Hand-over after a visit to a maker of pneumatic handling parts, who sells to machine builders from a catalogue. Their customers load small presses and machine tools. They want a compact pneumatic two-jaw angular gripper that doesn't drop the part when the air fails. Volume: 1,500 a year.

**Duty**
- Dry, unoiled air at 4 to 8 bar, rated at 6.
- 6.8 N m of closing torque per jaw at 6 bar, from the air alone, with the jaws parallel. That holds 2.3 kg gripped 60 mm from the jaws' pivots (friction 0.2, safety factor 2).
- With the air cut, a 0.4 kg part stays held on the same terms.
- Each jaw opens 20° and closes 2° past parallel. Both move together and centre the part within 0.2 mm.
- About 0.1 s to open or to close, and up to three cycles a second, all shift.
- At rest, each jaw bears 200 N along its length and 13 N m about each axis without damage.

**Surroundings**
- 5 to 60 °C. Swarf falls on it, so the mechanism needs shielding, though not sealing.
- Battery plants buy these: no metal with over 1% copper.

**Room**
- 70 mm wide with the jaws parallel, 100 mm open, 60 mm deep, 145 mm high. Under 900 g.

**It must fit**
- Robot plates with a 33 mm hole pitch and 12 mm centring sleeves: M6 screws through the body, or M8 into its base.
- G1/8 fittings, both on one side.
- Existing fingers: two M5 screws 14 mm apart, with a 4 mm dowel midway.
- Proximity switches for T-slot 8.
- Types that hold without air carry the house blue, visible all round and unable to wear off.

**Money**
- Works cost about €160, tooling at most €30,000. They are a machine shop with one fitter, a bench and a hand press.

## Design

The torque sets the size, so I start there. At 6 bar a 40 mm piston on a 12 mm rod closes with 0.6 × (1,257 − 113) = 686 N and opens with 754 N. To get 6.8 N m at each jaw, the two jaws together need an arm of at least 2 × 6.8 / 0.686 = 19.8 mm, and more to cover friction. A 32 mm piston closes with only 415 N and would need 33 mm of arm before friction, which spreads the linkage too far for a 70 mm body. I take the 40 mm bore. It leaves 5 mm of wall front and back in a 50 mm thick body.

**From one piston to two jaws**

One piston moves both jaws, so they can't drift apart. The rod carries a crosshead with two rollers, and each roller runs in the forked lever of one jaw. Pinned links would also work, but they add two links and two more pins for a single fitter to fit. A bare pin in the fork is cheaper, but it would slide about 3.2 mm along the slot under load at every stroke, up to six times a second.

The pivots stand 21 mm from the middle and the rollers 5 mm, so a roller is 16 mm inside its pivot. With the rollers level with the pivots, the torque would be 686 × 16 / 2 = 5.5 N m, too little. I set them 10.5 mm lower and point each slot at its pivot. The arm becomes 16 + 10.5² / 16 = 22.9 mm and the air gives 7.85 N m a jaw. The price is that the arm falls to 16.9 mm with the jaws fully open, so wide parts are gripped less firmly. The 22° of swing takes 7.5 mm of piston travel.

At 8 bar, with the spring described below, a roller presses its fork with 1,058 / 2 / cos 33.3° = 633 N. An 8 mm roller with 14.4 mm of line contact then sees about 635 MPa, or 900 with one jaw bearing alone, which calls for hardened steel on both sides. The jaws are 420 stainless at 52 HRC, milled from flat bar and ground in the slot. The rollers are 100Cr6, hardened through.

**Holding without the air**

A spring between piston and cover closes the jaws. To hold the full 2.3 kg it would need 2 × 6.8 / 0.0229 = 594 N with the jaws parallel, but at 4 bar the piston opens with only 503 N. So the spring is sized for the light part. With 2.8 mm wire, 29 mm outside and three active coils, its rate is 81,500 × 2.8⁴ / (8 × 26.2³ × 3) = 11.6 N/mm. From 38 mm free it gives 143 N with the jaws parallel and 221 N open. Full opening then takes 1.8 bar before friction. The spring works at every stroke, so it is made for dynamic duty and shot peened.

**When one jaw bears alone**

If one finger touches first, one roller carries everything. At 8 bar, with the jaws parallel, it pushes the crosshead sideways with 1,058 × 10.5 / 16 = 694 N. If the rod took that, its bush would see about 2.1 kN on 12 × 6 mm, and the part would be gripped off centre. Instead the crosshead has two wings that slide between the housing's shoulders, in a 24 mm guide with 0.06 mm of play. They stand 88 mm above the base, where the roller's force crosses the axis, so the rod isn't bent with the jaws parallel. The cylinder's mouth cuts into the shoulders and leaves about 3.7 mm of guide length at each wing. That gives 694 / (2 × 3.7 × 7.2) = 13 MPa, so the wings are hardened and ground. With the jaws open the force crosses above the wings and the rod takes some bending, but the side force is then only about 270 N.

The crosshead is 42CrMo4. It is keyed on the rod's flats and held by an M6 screw. At 7 N m the screw clamps with about 7 / (0.2 × 0.006) = 5.8 kN, against 1.14 kN of pull from air and spring with the jaws open, or 2 × 13 / 0.0169 = 1.54 kN if 13 N m on each jaw forces them open.

**A body with everything loaded from the jaw end**

The mounting holes cross the body 17.5 mm up, where a screwed-in cylinder bottom would have to go. So the bore is blind, with its floor at 23 mm, and everything enters from above. Three bores of 40, 41 and 42 mm let each seal pass freely over the edges above its own seat. The cover is held by a 42 mm retaining ring, and air and spring press it against that ring.

Die casting the housing would take most of the tooling money for 1,500 a year, and the common casting alloys carry too much copper. I use a 6061 extrusion, which brings the curved sides and both switch slots with it. It is sawn, milled in five set-ups and hard anodised, and the cylinder is then honed. The lower port lies under the bore's floor, so a blind 7 mm riser leads its air up. That leaves 1.0 mm of wall to the mounting hole, and the end of the port's own hole comes within 0.95 mm of it: the thinnest walls between the air and the outside. Drillings of 1.3 and 1.2 mm behind the ports limit the speed. There are no end cushions: the piston stops on the bore's floor and on the flange of the rod's bush.

The copper limit rules out bronze, so rod and jaws run in plastic bushes. Each jaw has two flanged bushes on a 6 mm hardened pin. The flanges run on the shoulders with 0.1 mm of side play, and the fitter has no shims to choose. Piston and cover are turned 6061, and the rod is 303 stainless. Seals, guide ring, magnet ring, pins and sleeves are bought. Grease for life suits the dry air.

A nylon cap shields the levers. Its slots run down to the rim, because the jaws stand 62 mm wide and the cap has to pass over them. Under it sits a separate blue nylon band: the colour goes right through, and the snapped-on cap traps it. These are the only two moulds.

**Tubes, assembly and service**

There are no cables inside. Two tubes run to a 5/2 valve, and the switches bring their own leads.

Rod, piston, seals, spring and cover are joined on the bench, with a sleeve on the rod's end to keep the spring squeezed. The unit drops into the bore, the ring goes in and the sleeve comes off. Crosshead and screw follow, then the rollers, whose pins are pressed in through the open guide. The band goes on before the jaws, because it can't pass them later. Each jaw slides over its roller and gets its pivot pin, and the cap snaps on. The centring sleeves are set in the back face last. For service, a blade in the slots spreads the cap's halves and frees it.

**Check against the brief**

- Closing torque: 7.85 N m before friction and an estimated 7.0 after it, against 6.8. To be tested. If friction takes over 13%, the rollers must sit lower. The 2.3 kg follows from it, and the spring adds some margin.
- Air cut: 143 × 22.9 / 2 = 1.6 N m before friction, perhaps 1.3 after, or about 0.44 kg. To be tested. A heavier part can fall, and that is the price of opening at 4 bar.
- Swing of 20° and 2°: met as drawn, with 6.7 mm of piston travel up and 0.8 down, but their tolerances have to be worked out.
- Centring: the guide's play shifts a part by about 0.05 mm at 60 mm, or 0.09 at the widest fit. Pins, bushes and forks add to that, which has to be summed and tested.
- Speed: the restrictors alone should allow about 78 ms to open and 55 ms to close, and valve and tubes add to that. Time and duty are to be tested, and the blows on the uncushioned stops worked out.
- Jaw loads: 200 N puts 2 MPa on the bushes. 13 N m across the pin peaks at 6 × 13,000 / (6 × 16.9²) = 46 MPa in them, to be tested against their maker's limit. About the pivot, 13 N m on both jaws at once pushes them open at 6 bar, but the 790 N that it puts on each roller at most is below the 1,270 N of one jaw bearing alone.
- Temperature: to be tested.
- Swarf: the levers are shielded, but the slots stay open around the jaws and the rod has no wiper. Fine dust will get in, and chips too, above all with the jaws open. The slots need shields that move with the jaws, and the rod a wiper, before release.
- Copper: met: 6061 has at most 0.4%, 303 (1.4305) 1% and the other steels less.
- Size: met, at 62 mm wide, 87 open, 52.4 deep over the sleeves and just over 129 high. Mass: met, at 790 g.
- Robot plates, ports, fingers, switches and blue mark: met, by M6 and M8 holes with 12 mm seats at 33 mm, two G1/8 on one side, M5 holes at 14 mm about a 4 mm one, slots with 5.2 mm necks, and a 5 mm band all round.
- Works cost and tooling: not costed, so quotes are needed first. The extrusion, the two small moulds and the bought pins, bushes and seals serve them.

design.py (build123d, millimetres) builds the pieces and their assembly, and ends with product, the parts list, where each made piece names the folder of its shop programs. Its other words: bodies: what moves as one, the first standing still; joins: how the copies of a body hold; joints: a tree, each at 0 in the pose drawn; flexible: thin and springy; stops: copies that meet at the end of a range; loops: pins that close a linkage; springs: their two ends; order: each copy with the way it comes from, and how far; show: about six seconds of the product at work; stands: false if it is held, hung or bolted down; mounted: what a wall, door or bench holds; along: threaded on before the wire is fixed; yearly: how many are made in a year; spec: the ratings, loads, sizes and flows of such a product; drives: what moves each axis; tools: tool points with their payload; tolerances: datums, sizes and fits that matter, by piece.

FILE: design.py
"""Pneumatic two-jaw angular gripper, size 40, with a closing spring.

Air under the piston lifts the crosshead; its two rollers run in the jaws' forks and swing them 20 degrees open.
Air on the rod side and the spring close them. The crosshead's wings slide between the housing's shoulders,
which take the side force when only one jaw bears.
"""
import functools
import math

from build123d import *


# Housing, outside
WIDTH = 59
THICK = 50  # a 40 bore, its ring groove and a wall
SIDE_R = 155  # bulge of the narrow faces
CORNER_R = 1.2
LEDGE_Z = 71.5  # the band stands here
BREAK = 0.4  # broken edges of housing and jaws
LEAD = 0.3  # lead-in of seats and reamed holes

# Mounting: ISO 273 clearance for M6, seats for 12 mm centring sleeves
MOUNT_X, MOUNT_Z, MOUNT_D = 33 / 2, 17.5, 6.6
SEAT_D, SEAT_DEEP = 12, 2.6
BASE_THREAD, BASE_CORE, BASE_TAPPED = 8, 6.8, 13.5  # two M8 in the base, drilled into the cross holes
SLEEVE_BORE, SLEEVE_L, SLEEVE_PLAY = 10.3, 5, 0.02  # two sleeves stand in the back face

# Air ports: G1/8 to ISO 16030, with 7.4 of full thread
PORT_Y = -16  # far enough forward for the whole thread to pass beside the cylinder
OPEN_PORT_Z, CLOSE_PORT_Z = 9, 55
PORT_SPOT_D, PORT_FACE_X = 16, -27.8
PORT_THREAD, PORT_PITCH, PORT_CORE = 9.728, 0.907, 8.8
PORT_TAPPED, PORT_DEEP = 8.8, 10.2  # the full thread and a bottoming tap's lead of 1.5 pitches, then as much again for chips
RISER_X, RISER_Y, RISER_D, RISER_Z = -8.7, -13, 7, 7  # blind, from the bore's floor down to the lower port's restrictor
JETS = [(1.3, -11.8, RISER_Y, OPEN_PORT_Z), (1.2, -13.4, -14.7, 58.3)]  # restrictors that set the jaws' speed: size, x drilled to, y, z

# T-slot 8 for a proximity switch in each narrow face
TSLOT_NECK, TSLOT_W, TSLOT_LIP, TSLOT_DEEP, TSLOT_R = 5.2, 6.4, 1.7, 5, 0.4

# Cylinder: three bores, so that each seal passes freely over every edge above its own
BORE, FLOOR_Z = 40, 23
COVER_BORE, COVER_STEP_Z = 41, 57.5  # the cover seals here, and the upper restrictor comes in under it
MOUTH_BORE, MOUTH_STEP_Z = 42, 65
BORE_LEAD, BORE_LEAD_ANGLE = 0.4, 30  # at the top of each bore
COVER_Z, COVER_H, COVER_SINK = 59.5, 8, 0.2  # the cover rests so much lower, on the lead-in, while its ring goes in
RING_GROOVE, RING_SLOT = 44.5, 1.85  # groove for DIN 472 42 x 1.75
RING_T, RING_LUG, RING_B, RING_HOLE, RING_GAP = 1.75, 5.9, 4.1, 2.5, 7.1
RING_Z = COVER_Z + COVER_H  # spring and air hold the cover up against the ring
RING_GROOVE_Z = RING_Z + RING_T - RING_SLOT

# Collar and the four shoulders under the cap
COLLAR_INSET, COLLAR_FLAT_INSET, COLLAR_Z = 1.9, 2.5, 76.3
SHOULDER_INSET, SHOULDER_FLAT_INSET, SHOULDER_Z, SHOULDER_R, SHOULDER_CHAMFER = 2.3, 3.3, 97, 3, 2
GAP_Z, JAW_GAP, GUIDE_W, SLOT_LEAD = 80, 17, 24, 0.5  # the jaws' gap, and across it the crosshead's guide
CATCH_L, CATCH_W, CATCH_DEEP = 18, 3, 0.6  # grooves for the cap's hooks, front and back

# Linkage
PIVOT_X, PIVOT_Z, PIVOT_D, PIVOT_L = 21, 91, 6, 40
ROLLER_X, ROLLER_DROP = 5, 10.5  # from the middle, and under the pivots with the jaws parallel
ROLLER_D, ROLLER_L, GREASE_D, GREASE_W = 8, 15, 5.6, 3  # a groove in the roller's bore holds its grease
DRIVE_PIN_D, DRIVE_PIN_L = 5, 24
PIVOT_BUSH_D, PIVOT_BUSH_L, PIVOT_BUSH_FLANGE = 8, 8, 12  # two in each jaw; their flanges run on the shoulders
BUSH_FLANGE_T, BUSH_LEAD = 1, 0.5
PIN_PRESS, PIN_PLAY, SIDE_PLAY, SLOT_PLAY = 0.015, 0.04, 0.1, 0.05  # the pressed pins are m6, their holes near P6
OPEN_ANGLE, OVER_ANGLE = 20, 2  # each jaw opens so far, and closes a little past parallel
REACH = PIVOT_X - ROLLER_X
ROLLER_Z = PIVOT_Z - ROLLER_DROP
FORK_ANGLE = math.degrees(math.atan2(ROLLER_DROP, REACH))  # each slot points at its pivot
ARM = REACH + ROLLER_DROP**2 / REACH  # torque of both jaws together for each newton of the rod, where the jaws grip
LIFT = ROLLER_DROP - REACH * math.tan(math.radians(FORK_ANGLE - OPEN_ANGLE))
SINK = REACH * math.tan(math.radians(FORK_ANGLE + OVER_ANGLE)) - ROLLER_DROP

# Jaw
TIP_Z, JAW_INNER_X, JAW_W, BLADE_T = 129, 16, 15, 6
FINGER_FIRST, FINGER_PITCH = 5, 7
FINGER_SCREW_D, FINGER_PIN_D = 5.3, 4  # two M5 screws and a 4 mm dowel hold the user's finger
NOTCH_DROP, NOTCH_R, NOTCH_DEEP = 20, 2.5, 1
HEEL_DROP = 32
BOSS_R, HUB_R, LEVER_TOP, STEP_R = 7, 6, 9.5, 0.5  # the thick lever under the cap
LEVER_T = JAW_GAP - 2 * BUSH_FLANGE_T
FORK_ROOT, FORK_W, PRONG_W, PRONG_BEVEL = 16, 14, 12, 0.6  # along and across the slot
FORK_L, UPPER_PRONG_L = 21, 20.3  # the upper prongs are shorter, and stay apart with the jaws open
RUNOUT_AT, RUNOUT_D = 14.8, 8.3  # the slot ends in a drilled relief past the roller's path, where its ground flanks run out
SHARP_BELOW = (13, 1)  # edges are broken down to these heights over the pivot, inside and outside

# Band and cap
BAND_H, SEAM = 5, 0.25
SKIN_INSET = 0.1
CAP_WALL, CAP_INNER_R, BAND_PLAY = 1.8, 0.6, 0.15
CROWN_Z, DOME_R, DOME_ACROSS_R = 108.3, 85, 70  # from side to side, and from front to back
CAP_R_MID, CAP_R_END = 13, 3.5  # the dome's sides are rounded more beside the jaws than at the front and back
DRAFT = 0.5  # of the upright walls of cap and band
CAP_SLOT_X, CAP_SLOT_W = 12, 7  # the slots run down to the rim, so that the cap passes over the jaws
HOOK_L, HOOK_T, HOOK_GRIP, HOOK_LAND, HOOK_LEAD = 14, 0.9, 0.5, 0.6, 25  # two snap hooks behind the band
HOOK_PLAY, HOOK_SLACK = 0.05, 0.25  # beside the collar, and under its lip
HOOK_ROOM, HOOK_RAMP = HOOK_GRIP + 0.1, 5  # a recess in the band behind each hook, as the cap's halves spread by the grip
RIM_Z = LEDGE_Z + BAND_H
HOOK_Y = THICK / 2 - COLLAR_FLAT_INSET + HOOK_PLAY
HOOK_DROP = BAND_H - CATCH_W + HOOK_SLACK
CAP_FLAT_WALL = COLLAR_FLAT_INSET + HOOK_GRIP - SKIN_INSET  # front and back reach in as far as the barbs, for the core's sake

# Cover, with the rod's bush on the air side and its seal above
ROD_D, ROD_PLAY, ROD_HOLE = 12, 0.03, 12.3
SPIGOT_D, SPIGOT_H, RECESS_D, RECESS_DEEP = 22.6, 7.5, 32, 4.5  # the spigot centres the spring; the crosshead dips into the recess
ROD_BUSH_D, ROD_BUSH_L, ROD_BUSH_FLANGE, ROD_BUSH_SEAT = 14, 6, 20, 5.2
ROD_SEAL_D, ROD_SEAL_H, GLAND_W, GLAND_LIP = 16, 3, 3.5, 1.5
ROD_SEAL_LIPS = (11.5, 16.5)  # across its lips when free
COVER_SEAL = (37, 2)  # O-ring, bore and cord: it stands still, squeezed 17%
COVER_PLAY, FLANGE_PLAY = 0.1, 0.2
O_GROOVE_D, O_GROOVE_W, O_GROOVE_Z = 37.7, 2.7, 1.2
GLAND_TOP = COVER_H - RECESS_DEEP - GLAND_LIP
SPIGOT_Z = COVER_Z - SPIGOT_H

# Piston and spring; only the seal and the guide ring touch the bore
PISTON_D, PISTON_BODY_H, PAD_D, PAD_H = 39.4, 16, 16, 0.5
PISTON_BOSS_D, PISTON_FLATS, PISTON_FLATS_H = 19, 17, 4  # held by these flats while the rod is screwed in
SEAL_Z, SEAL_GROOVE_D, SEAL_GROOVE_W, SEAL_W = 2, 31, 3.5, 3.25
PISTON_SEAL_LIPS = (30.7, 40.7)  # across its lips when free
MAGNET_Z, MAGNET_BORE, MAGNET_GROOVE_W, MAGNET_D, MAGNET_H = 6.7, 34, 3.7, 39.2, 3.5
GUIDE_RING_Z, GUIDE_RING_BORE, GUIDE_GROOVE_W, GUIDE_RING_H, GUIDE_RING_PLAY = 11.6, 37, 3.2, 3, 0.1
MAGNET_SLIT, GUIDE_RING_SLIT = 0.5, 1.5
PISTON_GROOVES = [(GUIDE_RING_Z, GUIDE_RING_BORE, GUIDE_GROOVE_W), (MAGNET_Z, MAGNET_BORE, MAGNET_GROOVE_W), (SEAL_Z, SEAL_GROOVE_D, SEAL_GROOVE_W)]
POCKET_D, POCKET_Z = 30, 10
PILOT_DEEP, PISTON_TAPPED, PISTON_DRILLED = 1.5, 17.4, 19.3  # from the end of the boss; the hole is blind, so no air passes the thread
PISTON_Z = FLOOR_Z + SINK
PISTON_H = SPIGOT_Z - BUSH_FLANGE_T - PISTON_Z - LIFT  # its boss meets the flange of the rod's bush with the jaws open
SPRING_WIRE, SPRING_D, SPRING_COILS, SPRING_FREE = 2.8, 29, 3, 38
SPRING_Z = PISTON_Z + POCKET_Z
SPRING_L = COVER_Z - SPRING_Z

# Crosshead
HEAD_W, HEAD_T, HEAD_R, HEAD_Z, HEAD_BASE, HEAD_H, HEAD_GAP, HEAD_FILLET = 22, DRIVE_PIN_L, 3, 64.5, 8.5, 27.5, 15.4, 0.5
WING_SPAN, WING_H, WING_R, GUIDE_PLAY = 42.8, 8, 0.5, 0.06  # the wings stand where one roller's force crosses the axis, so the rod isn't bent
KEY_DEEP, KEY_PLAY = 2.5, 0.2  # a slot on the rod's flats: the guide centres the crosshead along it before the screw is tightened
SCREW_D, SCREW_L, SCREW_CORE, SCREW_CLEAR = 6, 12, 5, 6.6  # ISO 7380 M6 x 12
SCREW_HEAD_D, SCREW_HEAD_H, SCREW_KEY = 10.5, 3.3, 4
CBORE_D, CBORE_DEEP = 11, 3.5

# Rod
STUD_D, STUD_L, STUD_PITCH, STUD_CORE, RELIEF_D, RELIEF_L = 8, 14, 1.25, 6.8, 6.2, 2  # M8, one and a half diameters into the piston
TANG_D, TANG_FLATS, TANG_H, TANG_LEAD = 11, 9, 3, 1.5  # for a spanner, then for the crosshead; it passes inside the seal's lip, and a cone follows
ROD_TAPPED, ROD_DRILLED = 12, 14
ROD_Z = PISTON_Z + PISTON_H - PILOT_DEEP
ROD_L = HEAD_Z + KEY_DEEP - ROD_Z

DRILL_POINT = 140
SIDES = (-1, 1)
ON_FLOOR = (Align.CENTER, Align.CENTER, Align.MIN)


def tan(angle):
    return math.tan(math.radians(angle))


def polar(r, angle):
    return Vector(r * math.cos(math.radians(angle)), r * math.sin(math.radians(angle)))


def point_length(d):
    return d / 2 / tan(DRILL_POINT / 2)


def turned(*points):
    """Half the section of a round piece, from (radius, height) corners."""
    with BuildSketch(Plane.XZ) as half:
        Polygon(*points, align=None)
    return half.sketch


def drilling(*steps, lead=LEAD, point=False):
    """A hole from z = 0 down, in steps of (diameter, depth), with a lead-in at its mouth."""
    first, last = steps[0], steps[-1]
    corners = [(0, 0), (first[0] / 2 + lead, 0), (first[0] / 2, -lead)] if lead else [(0, 0), (first[0] / 2, 0)]
    for (d, depth), following in zip(steps, [*steps[1:], None]):
        corners += [(d / 2, -depth)] + ([(following[0] / 2, -depth)] if following else [])
    with BuildPart() as hole:
        revolve(turned(*corners, (0, -last[1] - point * point_length(last[0]))), Axis.Z)
    return hole.part


def open_slot(plane, width, floor, top, corner=0):
    """The section of a slot that is open at the top, with a lead-in on both flanks."""
    half = width / 2
    flank = [(half, floor), (half, top - SLOT_LEAD), (half + SLOT_LEAD, top)]
    with BuildSketch(plane) as slot:
        Polygon(*flank, *[(-x, z) for x, z in flank[::-1]], align=None)
        if corner:
            fillet(slot.vertices().group_by(Axis.Y)[0], corner)
    return slot.sketch


def outline(inset=0, corner=CORNER_R, flat_inset=None):
    """The body in plan: flat front and back, bulged narrow faces."""
    with BuildSketch() as plan:
        Rectangle(2 * WIDTH, THICK - 2 * (flat_inset or inset))
        for side in SIDES:
            with Locations((side * (WIDTH / 2 - SIDE_R), 0)):
                Circle(SIDE_R - inset, mode=Mode.INTERSECT)
        fillet([v for v in plan.vertices() if abs(v.Y) > 1], corner)
    return plan.sketch


def profile():
    """The housing's extruded section."""
    with BuildSketch() as section:
        add(outline())
        for side in SIDES:
            with Locations((side * WIDTH / 2, 0)):
                Rectangle(2 * TSLOT_DEEP, TSLOT_NECK, mode=Mode.SUBTRACT)
            with Locations((side * (WIDTH - TSLOT_LIP - TSLOT_DEEP) / 2, 0)):
                Rectangle(TSLOT_DEEP - TSLOT_LIP, TSLOT_W, mode=Mode.SUBTRACT)
        fillet([v for v in section.vertices() if abs(abs(v.Y) - TSLOT_W / 2) < 0.01], TSLOT_R)
    return section.sketch


def make_housing():
    faces = [Plane(origin=(0, side * THICK / 2, 0), x_dir=(1, 0, 0), z_dir=(0, side, 0)) for side in SIDES]
    with BuildPart() as housing:
        extrude(outline(), LEDGE_Z)
        chamfer(housing.edges().group_by(Axis.Z)[0], BREAK)
        chamfer(housing.edges().group_by(Axis.Z)[-1], LEAD)
        extrude(outline(COLLAR_INSET, SHOULDER_R, COLLAR_FLAT_INSET), COLLAR_Z)
        extrude(outline(SHOULDER_INSET, SHOULDER_R, SHOULDER_FLAT_INSET), SHOULDER_Z)
        chamfer(housing.edges().group_by(Axis.Z)[-1], SHOULDER_CHAMFER)
        extrude(profile(), SHOULDER_Z, mode=Mode.INTERSECT)

        # cylinder, cover's seat, mouth and ring groove
        for d, floor, top in ((BORE, FLOOR_Z, COVER_STEP_Z), (COVER_BORE, COVER_STEP_Z, MOUTH_STEP_Z), (MOUTH_BORE, MOUTH_STEP_Z, SHOULDER_Z)):
            revolve(turned((0, floor), (d / 2, floor), (d / 2, top - BORE_LEAD / tan(BORE_LEAD_ANGLE)), (d / 2 + BORE_LEAD, top), (0, top)), Axis.Z, mode=Mode.SUBTRACT)
        with Locations((0, 0, RING_GROOVE_Z)):
            Cylinder(RING_GROOVE / 2, RING_SLOT, align=ON_FLOOR, mode=Mode.SUBTRACT)

        # gap for the jaws, and the crosshead's guide across it
        extrude(open_slot(Plane.YZ, JAW_GAP, GAP_Z, SHOULDER_Z), WIDTH, both=True, mode=Mode.SUBTRACT)
        extrude(open_slot(Plane.XZ, GUIDE_W, COLLAR_Z, SHOULDER_Z), THICK, both=True, mode=Mode.SUBTRACT)

        # front and back: pivots, mounting holes, grooves for the cap
        for face in faces:
            up = face.y_dir.Z
            with Locations(face.offset(-SHOULDER_FLAT_INSET)), Locations(*[(side * PIVOT_X, up * PIVOT_Z) for side in SIDES]):
                add(drilling((PIVOT_D - PIN_PRESS, THICK / 2)), mode=Mode.SUBTRACT)
            with Locations(face), Locations(*[(side * MOUNT_X, up * MOUNT_Z) for side in SIDES]):
                add(drilling((SEAT_D, SEAT_DEEP)), mode=Mode.SUBTRACT)
                with Locations((0, 0, -SEAT_DEEP)):
                    add(drilling((MOUNT_D, THICK / 2), lead=LEAD / 2), mode=Mode.SUBTRACT)
            with BuildSketch(face), Locations((0, up * (LEDGE_Z + CATCH_W / 2))):
                SlotOverall(CATCH_L, CATCH_W)
            extrude(amount=-COLLAR_FLAT_INSET - CATCH_DEEP, mode=Mode.SUBTRACT)

        # base: threads with sleeve seats
        with Locations(*[Location((side * MOUNT_X, 0, 0), (180, 0, 0)) for side in SIDES]):
            add(drilling((SEAT_D, SEAT_DEEP), (BASE_THREAD, BASE_TAPPED), (BASE_CORE, MOUNT_Z), point=True), mode=Mode.SUBTRACT)

        # riser, and the ports with their restrictors
        with Locations((RISER_X, RISER_Y, FLOOR_Z)):
            add(drilling((RISER_D, FLOOR_Z - RISER_Z), lead=0, point=True), mode=Mode.SUBTRACT)
        for port_z, (jet_d, jet_end, jet_y, jet_z) in zip((OPEN_PORT_Z, CLOSE_PORT_Z), JETS):
            with Locations(Location((PORT_FACE_X, PORT_Y, port_z), (0, -90, 0))):
                Cylinder(PORT_SPOT_D / 2, WIDTH / 2, align=ON_FLOOR, mode=Mode.SUBTRACT)
                add(drilling((PORT_THREAD, PORT_TAPPED), (PORT_CORE, PORT_DEEP), lead=LEAD), mode=Mode.SUBTRACT)
            with Locations(Location((PORT_FACE_X, jet_y, jet_z), (0, -90, 0))):
                add(drilling((jet_d, jet_end - PORT_FACE_X), lead=0), mode=Mode.SUBTRACT)
    return housing.part


def band_opening():
    """At the band's lower face: round the collar, and round the cap's hooks as they spread."""
    draft = BAND_H * tan(DRAFT)
    more = BAND_PLAY + draft
    half, back = HOOK_L / 2 + 2 * more, HOOK_Y + HOOK_T + HOOK_ROOM + draft
    with BuildSketch() as opening:
        add(outline(COLLAR_INSET - more, flat_inset=COLLAR_FLAT_INSET - more))
        Polygon((-half - HOOK_RAMP, 0), (half + HOOK_RAMP, 0), (half + HOOK_RAMP, HOOK_Y), (half, back), (-half, back), (-half - HOOK_RAMP, HOOK_Y), align=None)
        mirror(about=Plane.XZ)
    return opening.sketch


def make_band():
    with BuildPart() as band:
        extrude(outline(SKIN_INSET), BAND_H, taper=DRAFT)
        chamfer(band.edges().group_by(Axis.Z)[-1], SEAM)
        extrude(band_opening(), BAND_H, taper=DRAFT, mode=Mode.SUBTRACT)
    return band.part


def cap_section(y, depth):
    """The cap's outline across the jaws at y, so far under its skin; z = 0 is the rim."""
    foot = WIDTH / 2 - SIDE_R + math.sqrt((SIDE_R - SKIN_INSET - depth) ** 2 - y**2)
    dome = math.sqrt((DOME_R - depth) ** 2 - y**2)
    centre = CROWN_Z - RIM_Z - DOME_ACROSS_R + math.sqrt((DOME_ACROSS_R - depth) ** 2 - y**2) - dome
    eave_z = centre + math.sqrt(dome**2 - foot**2)
    eave = foot - eave_z * tan(DRAFT)
    with BuildSketch(Plane.XZ.offset(-y)) as section:
        with BuildLine():
            Polyline((eave, eave_z), (foot, 0), (-foot, 0), (-eave, eave_z))
            ThreePointArc((eave, eave_z), (0, centre + dome), (-eave, eave_z))
        make_face()
        fillet(section.vertices().group_by(Axis.Y)[-1], CAP_R_MID - (CAP_R_MID - CAP_R_END) * (2 * y / THICK) ** 2 - depth)
    return section.sketch


@functools.cache
def cap_body(depth=0, flat_depth=0):
    """The solid dome; with the walls as depths, the room inside it."""
    sections = [cap_section(share * THICK / 2, depth) for share in (-1, -0.5, 0, 0.5, 1)]
    with BuildPart() as body:
        loft(sections)
        with BuildSketch():
            Rectangle(2 * WIDTH, THICK - 2 * (SKIN_INSET + flat_depth))
        extrude(amount=CROWN_Z - RIM_Z + 1, taper=DRAFT, mode=Mode.INTERSECT)
        flats = body.faces().sort_by(Axis.Y)
        fillet([e for flat in (flats[0], flats[-1]) for e in flat.edges() if e.center().Z > 1], CAP_INNER_R if depth else CORNER_R)
    return body.part


def cap_slot(side):
    """One jaw's slot, a little wider outward by the draft."""
    length, half = WIDTH - CAP_SLOT_X, CAP_SLOT_W / 2
    spread = half + length * tan(DRAFT)
    with BuildPart() as slot:
        with BuildSketch() as plan:
            Polygon((side * CAP_SLOT_X, side * half), (side * CAP_SLOT_X, -side * half), (side * WIDTH, -side * spread), (side * WIDTH, side * spread), align=None)
            fillet([v for v in plan.vertices() if abs(v.X) < WIDTH], CAP_INNER_R)
        extrude(amount=CROWN_Z - RIM_Z + 1)
    return slot.part


def cap_hooks():
    """A tab under the front and the back wall, with a barb that catches under the collar's lip."""
    barb = HOOK_GRIP + HOOK_PLAY
    end = -HOOK_DROP - HOOK_LAND - barb / tan(HOOK_LEAD)
    corners = [(0, 0), (0, -HOOK_DROP), (-barb, -HOOK_DROP), (-barb, -HOOK_DROP - HOOK_LAND), (0, end), (HOOK_T - SEAM, end), (HOOK_T, 0)]
    with BuildPart() as hooks:
        with BuildSketch(Plane.YZ):
            Polygon(*[(HOOK_Y + y, z) for y, z in corners], align=None)
        extrude(amount=HOOK_L / 2, both=True)
        mirror(about=Plane.XZ)
    return hooks.part


def make_cap():
    with BuildPart() as cap:
        add(cap_body())
        add(cap_body(CAP_WALL, CAP_FLAT_WALL), mode=Mode.SUBTRACT)
        add([cap_slot(side) for side in SIDES], mode=Mode.SUBTRACT)
        add(cap_hooks())
    return cap.part


# A jaw lies flat about its pivot: x outward, y toward the tip.
JAW_TIP, JAW_IN = TIP_Z - PIVOT_Z, JAW_INNER_X - PIVOT_X
FINGER_HOLES = [((JAW_IN + JAW_W / 2, JAW_TIP - FINGER_FIRST - k * FINGER_PITCH), d) for k, d in enumerate((FINGER_SCREW_D, FINGER_PIN_D, FINGER_SCREW_D))]


def on_fork(along, across):
    """A place on the jaw, along its slot from the pivot and across it toward the tip."""
    return polar(along, 180 + FORK_ANGLE) + polar(across, 90 + FORK_ANGLE)


def touch(point, r, centre=Vector(), way=-1):
    """Where the line from a point touches a circle: clockwise of the point, or with way = 1 counterclockwise."""
    ray = point - centre
    return centre + polar(r, math.degrees(math.atan2(ray.Y, ray.X) + way * math.acos(r / ray.length)))


PRONGS = [on_fork(FORK_ROOT, -FORK_W / 2), on_fork(FORK_L - PRONG_BEVEL, -PRONG_W / 2), on_fork(FORK_L, -ROLLER_D / 2),
          on_fork(UPPER_PRONG_L, ROLLER_D / 2), on_fork(UPPER_PRONG_L - PRONG_BEVEL, PRONG_W / 2)]
HEEL = Vector(JAW_IN + JAW_W, JAW_TIP - HEEL_DROP)
TIP = [Vector(JAW_IN, JAW_TIP - BREAK), Vector(JAW_IN + BREAK, JAW_TIP), Vector(HEEL.X - BREAK, JAW_TIP), Vector(HEEL.X, JAW_TIP - BREAK)]
NOTCH = Vector(JAW_IN + NOTCH_DEEP - NOTCH_R, JAW_TIP - NOTCH_DROP)
NOTCH_LIP = NOTCH + polar(NOTCH_R, math.degrees(math.acos(1 - NOTCH_DEEP / NOTCH_R)))
NOTCH_END = touch(PRONGS[-1], NOTCH_R, NOTCH, way=1)


def on_flank(y):
    """The flank runs straight from the relief to the upper prong."""
    return NOTCH_END + (PRONGS[-1] - NOTCH_END) * ((y - NOTCH_END.Y) / (PRONGS[-1].Y - NOTCH_END.Y))


def lever_wall():
    """Where the blade steps up to the lever: across from the flank, round the hub, out past the lower prong."""
    top, prong = on_flank(LEVER_TOP), PRONGS[0]
    over, under = touch(top, HUB_R), touch(prong, HUB_R, way=1)
    with BuildLine() as wall:
        Line(top + (top - over).normalized() * HUB_R, over)
        ThreePointArc(over, (HUB_R, 0), under)
        Line(under, prong + (prong - under).normalized() * HUB_R)
    return wall.line


def blade_step():
    """What is taken off each side of the jaw to leave the blade."""
    wall = Wire(lever_wall().edges())
    ends = sorted((wall @ 0, wall @ 1), key=lambda p: p.Y)
    with BuildPart() as step:
        with BuildSketch(Plane.XY.offset(BLADE_T / 2)):
            with BuildLine():
                add(wall)
                Polyline(ends[0], (ends[0].X, -JAW_TIP), (JAW_TIP, -JAW_TIP), (JAW_TIP, 2 * JAW_TIP), (ends[1].X, 2 * JAW_TIP), ends[1])
            make_face()
        extrude(amount=LEVER_T)
        fillet([e for e in step.edges().group_by(Axis.Z)[0] if e.center().length < FORK_L], STEP_R)
        mirror(about=Plane.XY)
    return step.part


def blade_outline():
    """The jaw's whole outline: finger seat, heel, boss, fork, flank and relief."""
    under, over = touch(PRONGS[0], BOSS_R, way=1), touch(HEEL, BOSS_R)
    with BuildSketch() as blade:
        with BuildLine():
            Polyline(under, *PRONGS, NOTCH_END)
            ThreePointArc(NOTCH_END, NOTCH + Vector(NOTCH_R, 0), NOTCH_LIP)
            Polyline(NOTCH_LIP, *TIP, HEEL, over)
            ThreePointArc(over, polar(BOSS_R, -45), under)
        make_face()
    return blade.sketch


def fork_slot(width):
    with BuildSketch() as slot:
        SlotCenterPoint(on_fork(FORK_L, 0), on_fork(RUNOUT_AT, 0), width)
        with Locations(on_fork(RUNOUT_AT, 0)):
            Circle(RUNOUT_D / 2)
    return slot.sketch


def make_jaw():
    with BuildPart() as jaw:
        extrude(blade_outline(), BLADE_T / 2, both=True)
        rims = jaw.edges().group_by(Axis.Z)
        chamfer(rims[0] + rims[-1], BREAK)
        with BuildSketch():
            add(blade_outline())
            Polygon((-WIDTH, SHARP_BELOW[0]), (BOSS_R, SHARP_BELOW[0]), (BOSS_R, SHARP_BELOW[1]), (WIDTH, SHARP_BELOW[1]), (0, -WIDTH), align=None, mode=Mode.INTERSECT)
        extrude(amount=(LEVER_T - SIDE_PLAY) / 2, both=True)
        add(blade_step(), mode=Mode.SUBTRACT)
        extrude(fork_slot(ROLLER_D + SLOT_PLAY), LEVER_T, both=True, mode=Mode.SUBTRACT)
        for (x, y), d, thick in [(*hole, BLADE_T) for hole in FINGER_HOLES] + [((0, 0), PIVOT_BUSH_D, LEVER_T - SIDE_PLAY)]:
            with Locations((x, y, thick / 2), Location((x, y, -thick / 2), (180, 0, 0))):
                add(drilling((d, thick / 2)), mode=Mode.SUBTRACT)
    return jaw.part


def flats(across, top, height):
    """What is taken off the front and the back of a round end, to leave two flats."""
    with BuildPart() as waste:
        with Locations((0, across / 2, top)):
            Box(2 * across, across, height, align=(Align.CENTER, Align.MIN, Align.MAX))
        mirror(about=Plane.XZ)
    return waste.part


def make_piston():
    r, boss = PISTON_D / 2, PISTON_BOSS_D / 2
    with BuildPart() as piston:
        revolve(turned((0, 0), (PAD_D / 2, 0), (PAD_D / 2 + PAD_H, PAD_H), (r - BREAK, PAD_H), (r, PAD_H + BREAK),
                       (r, PISTON_BODY_H - BREAK), (r - BREAK, PISTON_BODY_H), (boss, PISTON_BODY_H),
                       (boss, PISTON_H - BREAK), (boss - BREAK, PISTON_H), (0, PISTON_H)), Axis.Z)
        for z, d, width in PISTON_GROOVES:
            revolve(turned((d / 2, z), (BORE, z), (BORE, z + width), (d / 2, z + width)), Axis.Z, mode=Mode.SUBTRACT)
        with BuildSketch(Plane.XY.offset(POCKET_Z)):  # the spring's pocket
            Circle(POCKET_D / 2)
            Circle(boss, mode=Mode.SUBTRACT)
        extrude(amount=PISTON_H, mode=Mode.SUBTRACT)
        add(flats(PISTON_FLATS, PISTON_H, PISTON_FLATS_H), mode=Mode.SUBTRACT)
        with Locations((0, 0, PISTON_H)):
            add(drilling((ROD_D, PILOT_DEEP)), mode=Mode.SUBTRACT)
        with Locations((0, 0, PISTON_H - PILOT_DEEP)):
            add(drilling((STUD_D, PISTON_TAPPED - PILOT_DEEP), (STUD_CORE, PISTON_DRILLED - PILOT_DEEP)), mode=Mode.SUBTRACT)
    return piston.part


def make_piston_rod():
    r, stud, relief, tang = (ROD_D - ROD_PLAY) / 2, STUD_D / 2, RELIEF_D / 2, TANG_D / 2
    with BuildPart() as rod:
        revolve(turned((0, -STUD_L), (relief, -STUD_L), (stud, stud - relief - STUD_L), (stud, -RELIEF_L), (relief, -RELIEF_L), (relief, 0),
                       (r - LEAD, 0), (r, LEAD), (r, ROD_L - TANG_H - TANG_LEAD), (tang, ROD_L - TANG_H),
                       (tang, ROD_L - LEAD), (tang - LEAD, ROD_L), (0, ROD_L)), Axis.Z)
        add(flats(TANG_FLATS, ROD_L, TANG_H), mode=Mode.SUBTRACT)
        with Locations((0, 0, ROD_L)):
            add(drilling((SCREW_D, ROD_TAPPED), (SCREW_CORE, ROD_DRILLED), point=True), mode=Mode.SUBTRACT)
    return rod.part


def cover_cone(d):
    """The height on the cover at which the cone under its flange has this diameter."""
    return MOUTH_STEP_Z + COVER_SINK - COVER_Z - (COVER_BORE / 2 + BORE_LEAD - d / 2) / tan(BORE_LEAD_ANGLE)


def make_cylinder_cover():
    r, flange, spigot, groove = (COVER_BORE - COVER_PLAY) / 2, (MOUTH_BORE - FLANGE_PLAY) / 2, SPIGOT_D / 2, O_GROOVE_D / 2
    with BuildPart() as cover:
        revolve(turned((0, -SPIGOT_H), (spigot - BREAK, -SPIGOT_H), (spigot, BREAK - SPIGOT_H), (spigot, 0), (r - LEAD, 0), (r, LEAD),
                       (r, cover_cone(2 * r)), (flange, cover_cone(2 * flange)), (flange, COVER_H), (0, COVER_H)), Axis.Z)
        revolve(turned((groove, O_GROOVE_Z), (r, O_GROOVE_Z), (r, O_GROOVE_Z + O_GROOVE_W), (groove, O_GROOVE_Z + O_GROOVE_W)), Axis.Z, mode=Mode.SUBTRACT)
        with Locations(Location((0, 0, -SPIGOT_H), (180, 0, 0))):
            add(drilling((ROD_BUSH_D, ROD_BUSH_SEAT), (ROD_HOLE, SPIGOT_H + COVER_H)), mode=Mode.SUBTRACT)
        with Locations((0, 0, GLAND_TOP - GLAND_W)):
            Cylinder(ROD_SEAL_D / 2, GLAND_W, align=ON_FLOOR, mode=Mode.SUBTRACT)
        with Locations((0, 0, COVER_H)):
            add(drilling((RECESS_D, RECESS_DEEP)), mode=Mode.SUBTRACT)
    return cover.part


def make_crosshead():
    with BuildPart() as head:
        with BuildSketch(Plane.XY.offset(HEAD_H - WING_H)):
            RectangleRounded(GUIDE_W - GUIDE_PLAY, WING_SPAN, WING_R)
        extrude(amount=WING_H)
        rims = head.edges().group_by(Axis.Z)
        chamfer(rims[0] + rims[-1], BREAK)
        with BuildSketch():
            RectangleRounded(HEAD_W, HEAD_T, HEAD_R)
        extrude(amount=HEAD_H - WING_H)
        fillet(head.faces().filter_by(Axis.Z).sort_by(Axis.Z)[1].inner_wires().edges(), HEAD_FILLET)
        extrude(open_slot(Plane.YZ, HEAD_GAP, HEAD_BASE, HEAD_H, HEAD_FILLET), GUIDE_W, both=True, mode=Mode.SUBTRACT)
        with Locations((0, 0, HEAD_BASE)):
            CounterBoreHole(SCREW_CLEAR / 2, CBORE_D / 2, CBORE_DEEP)
        extrude(open_slot(Plane.YZ.rotated((180, 0, 0)), TANG_FLATS + KEY_PLAY, -KEY_DEEP, 0), GUIDE_W, both=True, mode=Mode.SUBTRACT)
        with Locations(*[Location((side * ROLLER_X, -HEAD_T / 2, ROLLER_Z - HEAD_Z), (90, 0, 0)) for side in SIDES]):
            add(drilling((DRIVE_PIN_D - PIN_PRESS, HEAD_T)), mode=Mode.SUBTRACT)
    return head.part


def tube(outer, inner, length, edge=0):
    with BuildPart() as part:
        with BuildSketch():
            Circle(outer / 2)
            Circle(inner / 2, mode=Mode.SUBTRACT)
        extrude(amount=length)
        if edge:
            chamfer(part.edges().filter_by(GeomType.CIRCLE), edge)
    return part.part


def make_roller():
    with BuildPart() as roller:
        add(tube(ROLLER_D, DRIVE_PIN_D + PIN_PLAY, ROLLER_L, LEAD))
        with Locations((0, 0, ROLLER_L / 2)):
            Cylinder(GREASE_D / 2, GREASE_W, mode=Mode.SUBTRACT)
    return roller.part


def make_closing_spring():
    # the room that the coils take, as fitted
    return tube(SPRING_D, SPRING_D - 2 * SPRING_WIRE, SPRING_L)


# Bought pieces
def slit_ring(outer, inner, length, slit):
    """It opens over the piston's skirt."""
    with BuildPart() as ring:
        add(tube(outer, inner, length))
        Box(slit, outer, length, align=(Align.CENTER, Align.MIN, Align.MIN), mode=Mode.SUBTRACT)
    return ring.part


def make_magnet_ring():
    return slit_ring(MAGNET_D, MAGNET_BORE, MAGNET_H, MAGNET_SLIT)


def make_guide_ring():
    return slit_ring(BORE - GUIDE_RING_PLAY, GUIDE_RING_BORE, GUIDE_RING_H, GUIDE_RING_SLIT)


def flanged_bush(bore, d, length, flange):
    """As pressed in; the flange seats on z = 0, and the body goes down."""
    end = BUSH_FLANGE_T - length
    with BuildPart() as bush:
        revolve(turned((bore / 2, end), (d / 2 - BUSH_LEAD * tan(30), end), (d / 2, end + BUSH_LEAD), (d / 2, 0), (flange / 2, 0), (flange / 2, BUSH_FLANGE_T),
                       (bore / 2 + LEAD, BUSH_FLANGE_T), (bore / 2, BUSH_FLANGE_T - LEAD)), Axis.Z)
        fillet(bush.edges().group_by(Axis.Z)[-1].sort_by(SortBy.RADIUS)[-1], 0.2 * BUSH_FLANGE_T)
    return bush.part


def make_pivot_bush():
    return flanged_bush(PIVOT_D + PIN_PLAY, PIVOT_BUSH_D, PIVOT_BUSH_L, PIVOT_BUSH_FLANGE)


def make_rod_bush():
    return flanged_bush(ROD_D, ROD_BUSH_D, ROD_BUSH_L, ROD_BUSH_FLANGE)


def make_centring_sleeve():
    return tube(SEAT_D - SLEEVE_PLAY, SLEEVE_BORE, SLEEVE_L, LEAD / 2)


def lip_seal(bore, d, height, *corners):
    """Free, so that its lips stand into what they press on; the corners are shares of its section's width and height."""
    with BuildPart() as seal:
        revolve(turned(*[(bore / 2 + across * (d - bore) / 2, up * height) for across, up in corners]), Axis.Z)
    return seal.part


def make_piston_seal():
    """A Z section, whose web presses its lip on the bore lightly, whichever side the air is on."""
    return lip_seal(*PISTON_SEAL_LIPS, SEAL_W, (0, 0.15), (0.1, 0), (0.5, 0), (0.6, 0.55), (0.7, 0), (0.85, 0), (1, 0.35),
                    (1, 0.65), (0.85, 1), (0.45, 1), (0.35, 0.45), (0.25, 1), (0.1, 1), (0, 0.85))


def make_rod_seal():
    """A U-cup: its heel lies on z = 0, and its lips open downward, toward the air."""
    return lip_seal(*ROD_SEAL_LIPS, -ROD_SEAL_H, (0.15, 0), (0.85, 0), (0.85, 0.35), (1, 0.75), (1, 0.85), (0.9, 1), (0.75, 1),
                    (0.5, 0.5), (0.25, 1), (0.1, 1), (0, 0.85), (0, 0.75), (0.15, 0.35))


def make_cover_o_ring():
    bore, cord = COVER_SEAL
    with BuildPart() as ring:
        Torus((bore + cord) / 2, cord / 2)
    return ring.part


def dowel(d, length):
    """ISO 8734, with its 15 degree lead on z = 0."""
    with BuildPart() as pin:
        revolve(turned((0, 0), (d / 2 - d / 5 * tan(15), 0), (d / 2, d / 5), (d / 2, length), (0, length)), Axis.Z)
        fillet(pin.edges().filter_by(GeomType.CIRCLE).sort_by(Axis.Z)[-1], 0.08 * d)
    return pin.part


def make_pivot_pin():
    return dowel(PIVOT_D, PIVOT_L)


def make_drive_pin():
    return dowel(DRIVE_PIN_D, DRIVE_PIN_L)


def make_crosshead_screw():
    with BuildPart() as screw:
        with BuildSketch(Plane.XZ):
            with BuildLine():
                Polyline((SCREW_D / 2, SCREW_HEAD_H), (0, SCREW_HEAD_H), (0, -SCREW_L), (0.4 * SCREW_D, -SCREW_L), (SCREW_D / 2, 0.1 * SCREW_D - SCREW_L),
                         (SCREW_D / 2, 0), (SCREW_HEAD_D / 2, 0), (SCREW_HEAD_D / 2, 0.1 * SCREW_D))
                RadiusArc((SCREW_D / 2, SCREW_HEAD_H), (SCREW_HEAD_D / 2, 0.1 * SCREW_D), SCREW_D)
            make_face()
        revolve(axis=Axis.Z)
        with BuildSketch(Plane.XY.offset(SCREW_HEAD_H)):
            RegularPolygon(SCREW_KEY / 2, 6, major_radius=False)
        extrude(amount=-0.6 * SCREW_HEAD_H, mode=Mode.SUBTRACT)
    return screw.part


def make_retaining_ring():
    outer = RING_GROOVE / 2
    reach, across = outer - RING_LUG + RING_HOLE, RING_GAP / 2 + RING_HOLE  # a plier hole from the middle of the ring, and of the gap
    turn = math.asin(across / reach)
    with BuildPart() as ring:
        with BuildSketch() as flat:
            Circle(outer + RING_B)
            with Locations((0, -0.2 * RING_B)):
                Circle(outer - 0.8 * RING_B, mode=Mode.SUBTRACT)  # the ring thins toward its lugs
            with Locations(Rot(0, 0, math.degrees(turn))), Locations((-RING_GAP / 4, -outer)):
                Rectangle(2 * RING_HOLE + RING_GAP / 2, 2 * RING_LUG)
            mirror(about=Plane.YZ)
            Circle(outer, mode=Mode.INTERSECT)
            Rectangle(RING_GAP, 2 * outer, align=(Align.CENTER, Align.MAX), mode=Mode.SUBTRACT)
            fillet(flat.vertices(), 0.2 * RING_B)
            with Locations(*[(side * across, -reach * math.cos(turn)) for side in SIDES]):
                Circle(RING_HOLE / 2, mode=Mode.SUBTRACT)
        extrude(amount=RING_T)
    return ring.part


def along_y(x, y, z):
    """Lays a piece's z axis toward the front, from this point."""
    return Location((x, y, z), (90, 0, 0))

if __name__ == "__main__":
    jaw, roller, bush, sleeve = make_jaw(), make_roller(), make_pivot_bush(), make_centring_sleeve()
    pivot_pin, drive_pin = make_pivot_pin(), make_drive_pin()
    assembly = Compound(children=[
        Location() * make_housing(),  # Housing-1
        Pos(0, 0, PISTON_Z) * make_piston(),  # Piston-1
        Pos(0, 0, PISTON_Z + SEAL_Z) * make_piston_seal(),  # Piston seal-1
        Pos(0, 0, PISTON_Z + MAGNET_Z) * make_magnet_ring(),  # Magnet ring-1
        Pos(0, 0, PISTON_Z + GUIDE_RING_Z) * make_guide_ring(),  # Guide ring-1
        Pos(0, 0, ROD_Z) * make_piston_rod(),  # Piston rod-1
        Pos(0, 0, SPRING_Z) * make_closing_spring(),  # Closing spring-1
        Pos(0, 0, COVER_Z) * make_cylinder_cover(),  # Cylinder cover-1
        Pos(0, 0, COVER_Z + O_GROOVE_Z + O_GROOVE_W / 2) * make_cover_o_ring(),  # Cover O-ring-1
        Pos(0, 0, COVER_Z + GLAND_TOP) * make_rod_seal(),  # Rod seal-1
        Location((0, 0, SPIGOT_Z), (180, 0, 0)) * make_rod_bush(),  # Rod bush-1
        Pos(0, 0, RING_Z) * make_retaining_ring(),  # Retaining ring-1
        Pos(0, 0, HEAD_Z) * make_crosshead(),  # Crosshead-1
        Pos(0, 0, HEAD_Z + HEAD_BASE - CBORE_DEEP) * make_crosshead_screw(),  # Crosshead screw, thread lock-1
        *[along_y(side * ROLLER_X, ROLLER_L / 2, ROLLER_Z) * roller for side in SIDES],  # Roller
        *[along_y(side * ROLLER_X, DRIVE_PIN_L / 2, ROLLER_Z) * drive_pin for side in SIDES],  # Drive pin
        Rot(0, 0, 180) * along_y(PIVOT_X, 0, PIVOT_Z) * jaw,  # Jaw-1
        along_y(PIVOT_X, 0, PIVOT_Z) * jaw,  # Jaw-2
        *[Location((side * PIVOT_X, face * (LEVER_T - SIDE_PLAY) / 2, PIVOT_Z), (-face * 90, 0, 0)) * bush for side in SIDES for face in SIDES],  # Pivot bush
        *[along_y(side * PIVOT_X, PIVOT_L / 2, PIVOT_Z) * pivot_pin for side in SIDES],  # Pivot pin
        Pos(0, 0, LEDGE_Z) * make_band(),  # Band-1
        Pos(0, 0, RIM_Z) * make_cap(),  # Cap-1
        *[along_y(side * MOUNT_X, THICK / 2 - SEAT_DEEP + SLEEVE_L, MOUNT_Z) * sleeve for side in SIDES],  # Centring sleeve
    ])

RATED_BAR, MOST_BAR = 6, 8
PISTON_AREA = math.pi * BORE**2 / 4
THRUST = RATED_BAR / 10 * PISTON_AREA  # opening, before the spring's 143 N; closing, the air gives 686 N and the spring adds to it
GRIP_Z = TIP_Z - FINGER_FIRST - FINGER_PITCH
UP, DOWN, FRONT, BACK = [0, 0, 1], [0, 0, -1], [0, -1, 0], [0, 1, 0]
JAWS = [("left jaw", "Jaw-1", -1), ("right jaw", "Jaw-2", 1)]
BUSHES = {"Jaw-1": ["Pivot bush-1", "Pivot bush-2"], "Jaw-2": ["Pivot bush-3", "Pivot bush-4"]}
BUSH = {"material": "filled pa6 with solid lubricant", "finish": "dark grey plastic"}
SCREW = "Crosshead screw, thread lock"


def slot_way(side, length=1):
    """From a roller toward its jaw's pivot."""
    way = polar(length, FORK_ANGLE)
    return [side * way.X, 0, way.Y]


def thread(d, pitch, start, end, male=False):
    return {"male": male, "d": d, "pitch": pitch, "from": start, "to": end}


# Supply: air of 4 to 8 bar from a 5/2 valve outside; the lower port opens, the upper one closes.
# At 6 bar the restrictors alone give about 78 ms to open and 55 ms to close; valve and tubes add to that.
# At 6 bar, with the spring and after friction, a jaw closes with about 8.5 N m and opens with 6.2; the spring alone gives 1.3.
# Lubricant, for life: NLGI 2 lithium grease that suits NBR, in the bore, the seals, the rollers' grooves, the forks and the guide.
# The gripper has no electrics. Switches for the two T-slots are sold apart, and read the piston's magnet.
product = {
    "name": "Pneumatic two-jaw angular gripper, size 40, with closing spring",
    "yearly": 1500,
    "pieces": {
        "Housing": {"folder": "housing", "material": "aluminium 6061-T6", "finish": "aluminium", "threads": [
            *[thread(BASE_THREAD, 1.25, [side * MOUNT_X, 0, SEAT_DEEP], [side * MOUNT_X, 0, BASE_TAPPED]) for side in SIDES],
            *[thread(PORT_THREAD, PORT_PITCH, [PORT_FACE_X, PORT_Y, z], [PORT_FACE_X + PORT_TAPPED, PORT_Y, z]) for z in (OPEN_PORT_Z, CLOSE_PORT_Z)]]},
        "Jaw": {"folder": "jaw", "material": "stainless steel 420", "finish": "stainless steel"},
        "Cap": {"folder": "cap", "material": "PA6", "finish": "#3c3e3c plastic"},
        "Band": {"folder": "band", "material": "PA6", "finish": "#0088cc plastic"},
        "Piston": {"folder": "piston", "material": "aluminium 6061-T6", "finish": "aluminium",
                   "threads": [thread(STUD_D, STUD_PITCH, [0, 0, PISTON_H - PILOT_DEEP], [0, 0, PISTON_H - PISTON_TAPPED])]},
        "Piston rod": {"folder": "piston_rod", "material": "stainless steel 303", "finish": "stainless steel",
                       "threads": [thread(STUD_D, STUD_PITCH, [0, 0, -RELIEF_L], [0, 0, -STUD_L], male=True),
                                   thread(SCREW_D, 1, [0, 0, ROD_L], [0, 0, ROD_L - ROD_TAPPED])]},
        "Cylinder cover": {"folder": "cylinder_cover", "material": "aluminium 6061-T6", "finish": "aluminium"},
        "Crosshead": {"folder": "crosshead", "material": "alloy steel 42CrMo4", "finish": "blackened steel"},
        "Roller": {"folder": "roller", "material": "bearing steel 100Cr6", "finish": "blackened steel"},
        "Closing spring": {"folder": "closing_spring", "material": "spring steel", "finish": "steel"},
        "Piston seal": {"bought": "double-acting pneumatic piston lip seal 40 x 31 x 3.25, Z section, NBR, 12 bar", "material": "rubber NBR", "finish": "black rubber", "grams": 1.6},
        "Rod seal": {"bought": "pneumatic rod seal 12 x 16 x 3, NBR u-cup, 12 bar", "material": "rubber NBR", "finish": "black rubber", "grams": 0.3},
        "Cover O-ring": {"bought": "ORING {}x{}".format(*COVER_SEAL), "material": "rubber NBR"},
        "Magnet ring": {"bought": "slit piston magnet ring 39.2 x 34 x 3.5, ferrite bonded in NBR", "material": "rubber NBR", "finish": "#4a3b32 plastic", "grams": 3.8},
        "Guide ring": {"bought": "slit piston guide ring 40 x 37 x 3, acetal", "material": "acetal (POM)", "finish": "white plastic", "grams": 0.7, "flexible": True},
        "Rod bush": {"bought": "flanged plain bush 12 x 14 x 6, flange 20, plastic", **BUSH, "grams": 0.6},
        "Retaining ring": {"bought": "bore circlip DIN 472 42 x 1.75, groove 44.5 x 1.85", "material": "spring steel", "finish": "blackened spring steel", "grams": 5.4, "flexible": True},
        SCREW: {"bought": f"ISO7380 M{SCREW_D}x{SCREW_L}"},
        "Drive pin": {"bought": "hardened dowel pin 5 m6 x 24, steel, ISO 8734", "material": "hardened steel, 60 HRC", "finish": "ground steel", "grams": 3.7},
        "Pivot pin": {"bought": "hardened dowel pin 6 m6 x 40, steel, ISO 8734", "material": "hardened steel, 60 HRC", "finish": "ground steel", "grams": 8.9},
        "Pivot bush": {"bought": "flanged plain bush 6 x 8 x 8, flange 12, plastic", **BUSH, "grams": 0.35},
        "Centring sleeve": {"bought": "centring sleeve 12 x 10.3 x 5, stainless steel", "material": "stainless steel 303", "finish": "stainless steel", "grams": 1.1},
    },
    "bodies": {
        "housing": ["Housing-1"],
        "piston": ["Piston-1", "Piston seal-1", "Magnet ring-1", "Guide ring-1", "Piston rod-1", "Crosshead-1", f"{SCREW}-1", "Roller-1", "Roller-2", "Drive pin-1", "Drive pin-2"],
        **{body: [copy, *BUSHES[copy]] for body, copy, _ in JAWS},
    },
    "joins": [
        ["Cap-1", "Housing-1", "snap"],  # it traps the band, and comes off when a blade in the slots spreads its halves
        ["Piston rod-1", "Piston-1", "glue"],  # anaerobic thread lock on the stud and the pilot
        ["Rod bush-1", "Cylinder cover-1", "press"],
        *[[bush, copy, "press"] for copy, pair in BUSHES.items() for bush in pair],
        *[[f"Centring sleeve-{n}", "Housing-1", "rests"] for n in (1, 2)],  # they come loose with the gripper, and the robot's plate shuts them in
        *[[f"{piece}-{n}", seat, "press"] for piece, seat in (("Pivot pin", "Housing-1"), ("Drive pin", "Crosshead-1")) for n in (1, 2)],
    ],
    "joints": [
        {"name": "piston", "type": "slide", "on": "housing", "moves": "piston", "at": [0, 0, PISTON_Z], "axis": UP, "range": [-SINK, LIFT]},
        *[{"name": body, "type": "hinge", "on": "housing", "moves": body, "at": [side * PIVOT_X, 0, PIVOT_Z], "axis": [0, side, 0], "range": [-OVER_ANGLE, OPEN_ANGLE]} for body, _, side in JAWS],
    ],
    "loops": [{"between": [body, "piston"], "type": "slot", "at": [side * ROLLER_X, 0, ROLLER_Z], "axis": BACK, "along": slot_way(side)} for body, _, side in JAWS],
    "stops": [{"joint": "piston", "at": -SINK, "between": ["Piston-1", "Housing-1"]},
              {"joint": "piston", "at": LIFT, "between": ["Piston-1", "Rod bush-1"]}],
    "springs": [{"copy": "Closing spring-1", "from": ["piston", [0, 0, SPRING_Z]], "to": ["housing", [0, 0, COVER_Z]]}],
    "drives": [{"joint": "piston", "by": ["Housing-1", "Piston-1"], "rated": round(THRUST), "peak": round(THRUST * MOST_BAR / RATED_BAR), "speed": round(LIFT / 0.099), "brake": False}],
    "tools": [{"on": "Jaw-2", "at": [JAW_INNER_X, 0, GRIP_Z], "payload_kg": 2.3}],
    "order": [
        {"group": "cover", "steps": [
            {"put": ["Cylinder cover-1"]},
            {"put": ["Rod seal-1"], "from": DOWN, "travel": 15},
            {"put": ["Rod bush-1"], "from": DOWN, "travel": 10},
            {"put": ["Cover O-ring-1"], "from": DOWN, "travel": 15}]},
        *[{"group": body, "steps": [{"put": [copy]}, *[{"put": [bush], "from": way, "travel": 10} for bush, way in zip(BUSHES[copy], (FRONT, BACK))]]} for body, copy, _ in JAWS],
        {"group": "drive", "steps": [
            {"put": ["Piston-1"]},
            {"put": ["Piston rod-1"], "from": UP, "travel": 20},  # 7 N m, flats against flats
            {"put": ["Magnet ring-1"], "from": DOWN, "travel": 15},
            {"put": ["Piston seal-1"], "from": DOWN, "travel": 10},
            {"put": ["Guide ring-1"], "from": UP, "travel": 35},
            {"put": ["Closing spring-1"], "from": UP, "travel": 40},
            {"put": ["@cover"], "from": UP, "travel": 20}]},  # a sleeve, screwed to the rod's end, keeps the spring squeezed until the ring is in
        {"put": ["Housing-1"]},
        {"put": ["@drive"], "from": UP, "travel": 80},
        {"put": ["Retaining ring-1"], "from": UP, "travel": 35},
        {"put": ["Crosshead-1"], "from": UP, "travel": 40},
        {"put": [f"{SCREW}-1"], "from": UP, "travel": 45},  # 7 N m; the guide holds the crosshead, and that holds the rod
        *[step for n in (1, 2) for step in (
            {"put": [f"Roller-{n}"], "from": UP, "travel": 25},
            {"put": [f"Drive pin-{n}"], "from": FRONT, "travel": 40})],  # pressed through the open guide, against an anvil from the back
        {"put": ["Band-1"], "from": UP, "travel": 30},
        *[step for n, (body, _, side) in enumerate(JAWS, 1) for step in (
            {"put": [f"@{body}"], "path": [slot_way(side, 7), [0, 0, 25]]},
            {"put": [f"Pivot pin-{n}"], "from": FRONT, "travel": 50})],
        {"put": ["Cap-1"], "from": UP, "travel": 60},
        {"put": ["Centring sleeve-1", "Centring sleeve-2"], "from": BACK, "travel": 10},
    ],
    "show": [{"move": {"piston": LIFT}, "seconds": 1.2}, {"move": {"piston": 0}, "seconds": 1},
             {"move": {"piston": LIFT}, "seconds": 0.8}, {"move": {"piston": -SINK}, "seconds": 0.8},
             {"move": {"piston": LIFT}, "seconds": 1.2}, {"move": {"piston": 0}, "seconds": 1}],
    "tolerances": {
        "Housing": {"general": "ISO 2768-fH", "datums": [[0, THICK / 2, MOUNT_Z], *[[side * MOUNT_X + SEAT_D / 2, (THICK - SEAT_DEEP) / 2, MOUNT_Z] for side in SIDES]], "features": [
            {"at": [BORE / 2, 0, (FLOOR_Z + COVER_Z) / 2], "size": "H8", "ra": 0.4},
            {"at": [COVER_BORE / 2, 0, COVER_Z + O_GROOVE_Z], "size": "H8"},
            *[{"at": at, "size": "H8", "position": 0.02} for side in SIDES for at in (
                [side * MOUNT_X + SEAT_D / 2, 0, SEAT_DEEP / 2],
                *[[side * MOUNT_X + SEAT_D / 2, y * (THICK - SEAT_DEEP) / 2, MOUNT_Z] for y in SIDES])],
            *[{"at": [side * PIVOT_X, y * PIVOT_L / 3, PIVOT_Z], "size": "H6"} for side in SIDES for y in SIDES],
            *[{"at": [PIVOT_X, side * JAW_GAP / 2, PIVOT_Z - PIVOT_D], "place": 0.02} for side in SIDES],
            *[{"at": [side * GUIDE_W / 2, y * PIVOT_L / 2, PIVOT_Z], "place": 0.015} for side in SIDES for y in SIDES]]},
        "Crosshead": {"general": "ISO 2768-fH", "features": [
            *[{"at": [side * ROLLER_X + (DRIVE_PIN_D - PIN_PRESS) / 2, y * (HEAD_T + HEAD_GAP) / 4, ROLLER_Z - HEAD_Z], "size": "H6", "position": 0.04} for side in SIDES for y in SIDES],
            *[{"at": [side * (GUIDE_W - GUIDE_PLAY) / 2, y * PIVOT_L / 2, HEAD_H - WING_H / 2], "place": 0.005} for side in SIDES for y in SIDES]]},
    },
    "stands": False,
    "mounted": ["Housing-1"],
    "spec": {
        "size": [2 * (JAW_INNER_X + JAW_W), None, TIP_Z],
        "grams": 790,
        "celsius": [5, 60],
        "mates": [["Housing-1", "G1/8"], ["Housing-1", "M8"], ["Housing-1", "holes 33"]],
        # 6.8 N m a jaw is the closing torque at 6 bar without the spring
        "work": [{"drive": "piston", "by": "fluid", "out": body, "travel": OPEN_ANGLE + OVER_ANGLE, "newtons": 6800, "rated": round(THRUST)} for body, _, _ in JAWS],
        "loads": [{"in": "Housing-1", "bar": MOST_BAR},
                  *[{"on": copy, "newtons": 200, "way": UP, "at": [side * (JAW_INNER_X + JAW_W / 2), 0, GRIP_Z]} for _, copy, side in JAWS],
                  *[{"joint": body, "newton_metres": 13} for body, _, _ in JAWS]],
        "flows": [{"of": "air", "bar": MOST_BAR, "bore": jet_d - 0.1, "in": [PORT_FACE_X + 1, PORT_Y, port_z], "out": [(BORE + SPRING_D) / 4, 0, end_z]}
                  for port_z, (jet_d, *_), end_z in zip((OPEN_PORT_Z, CLOSE_PORT_Z), JETS, (FLOOR_Z + PAD_H, SPIGOT_Z))],
    },
}
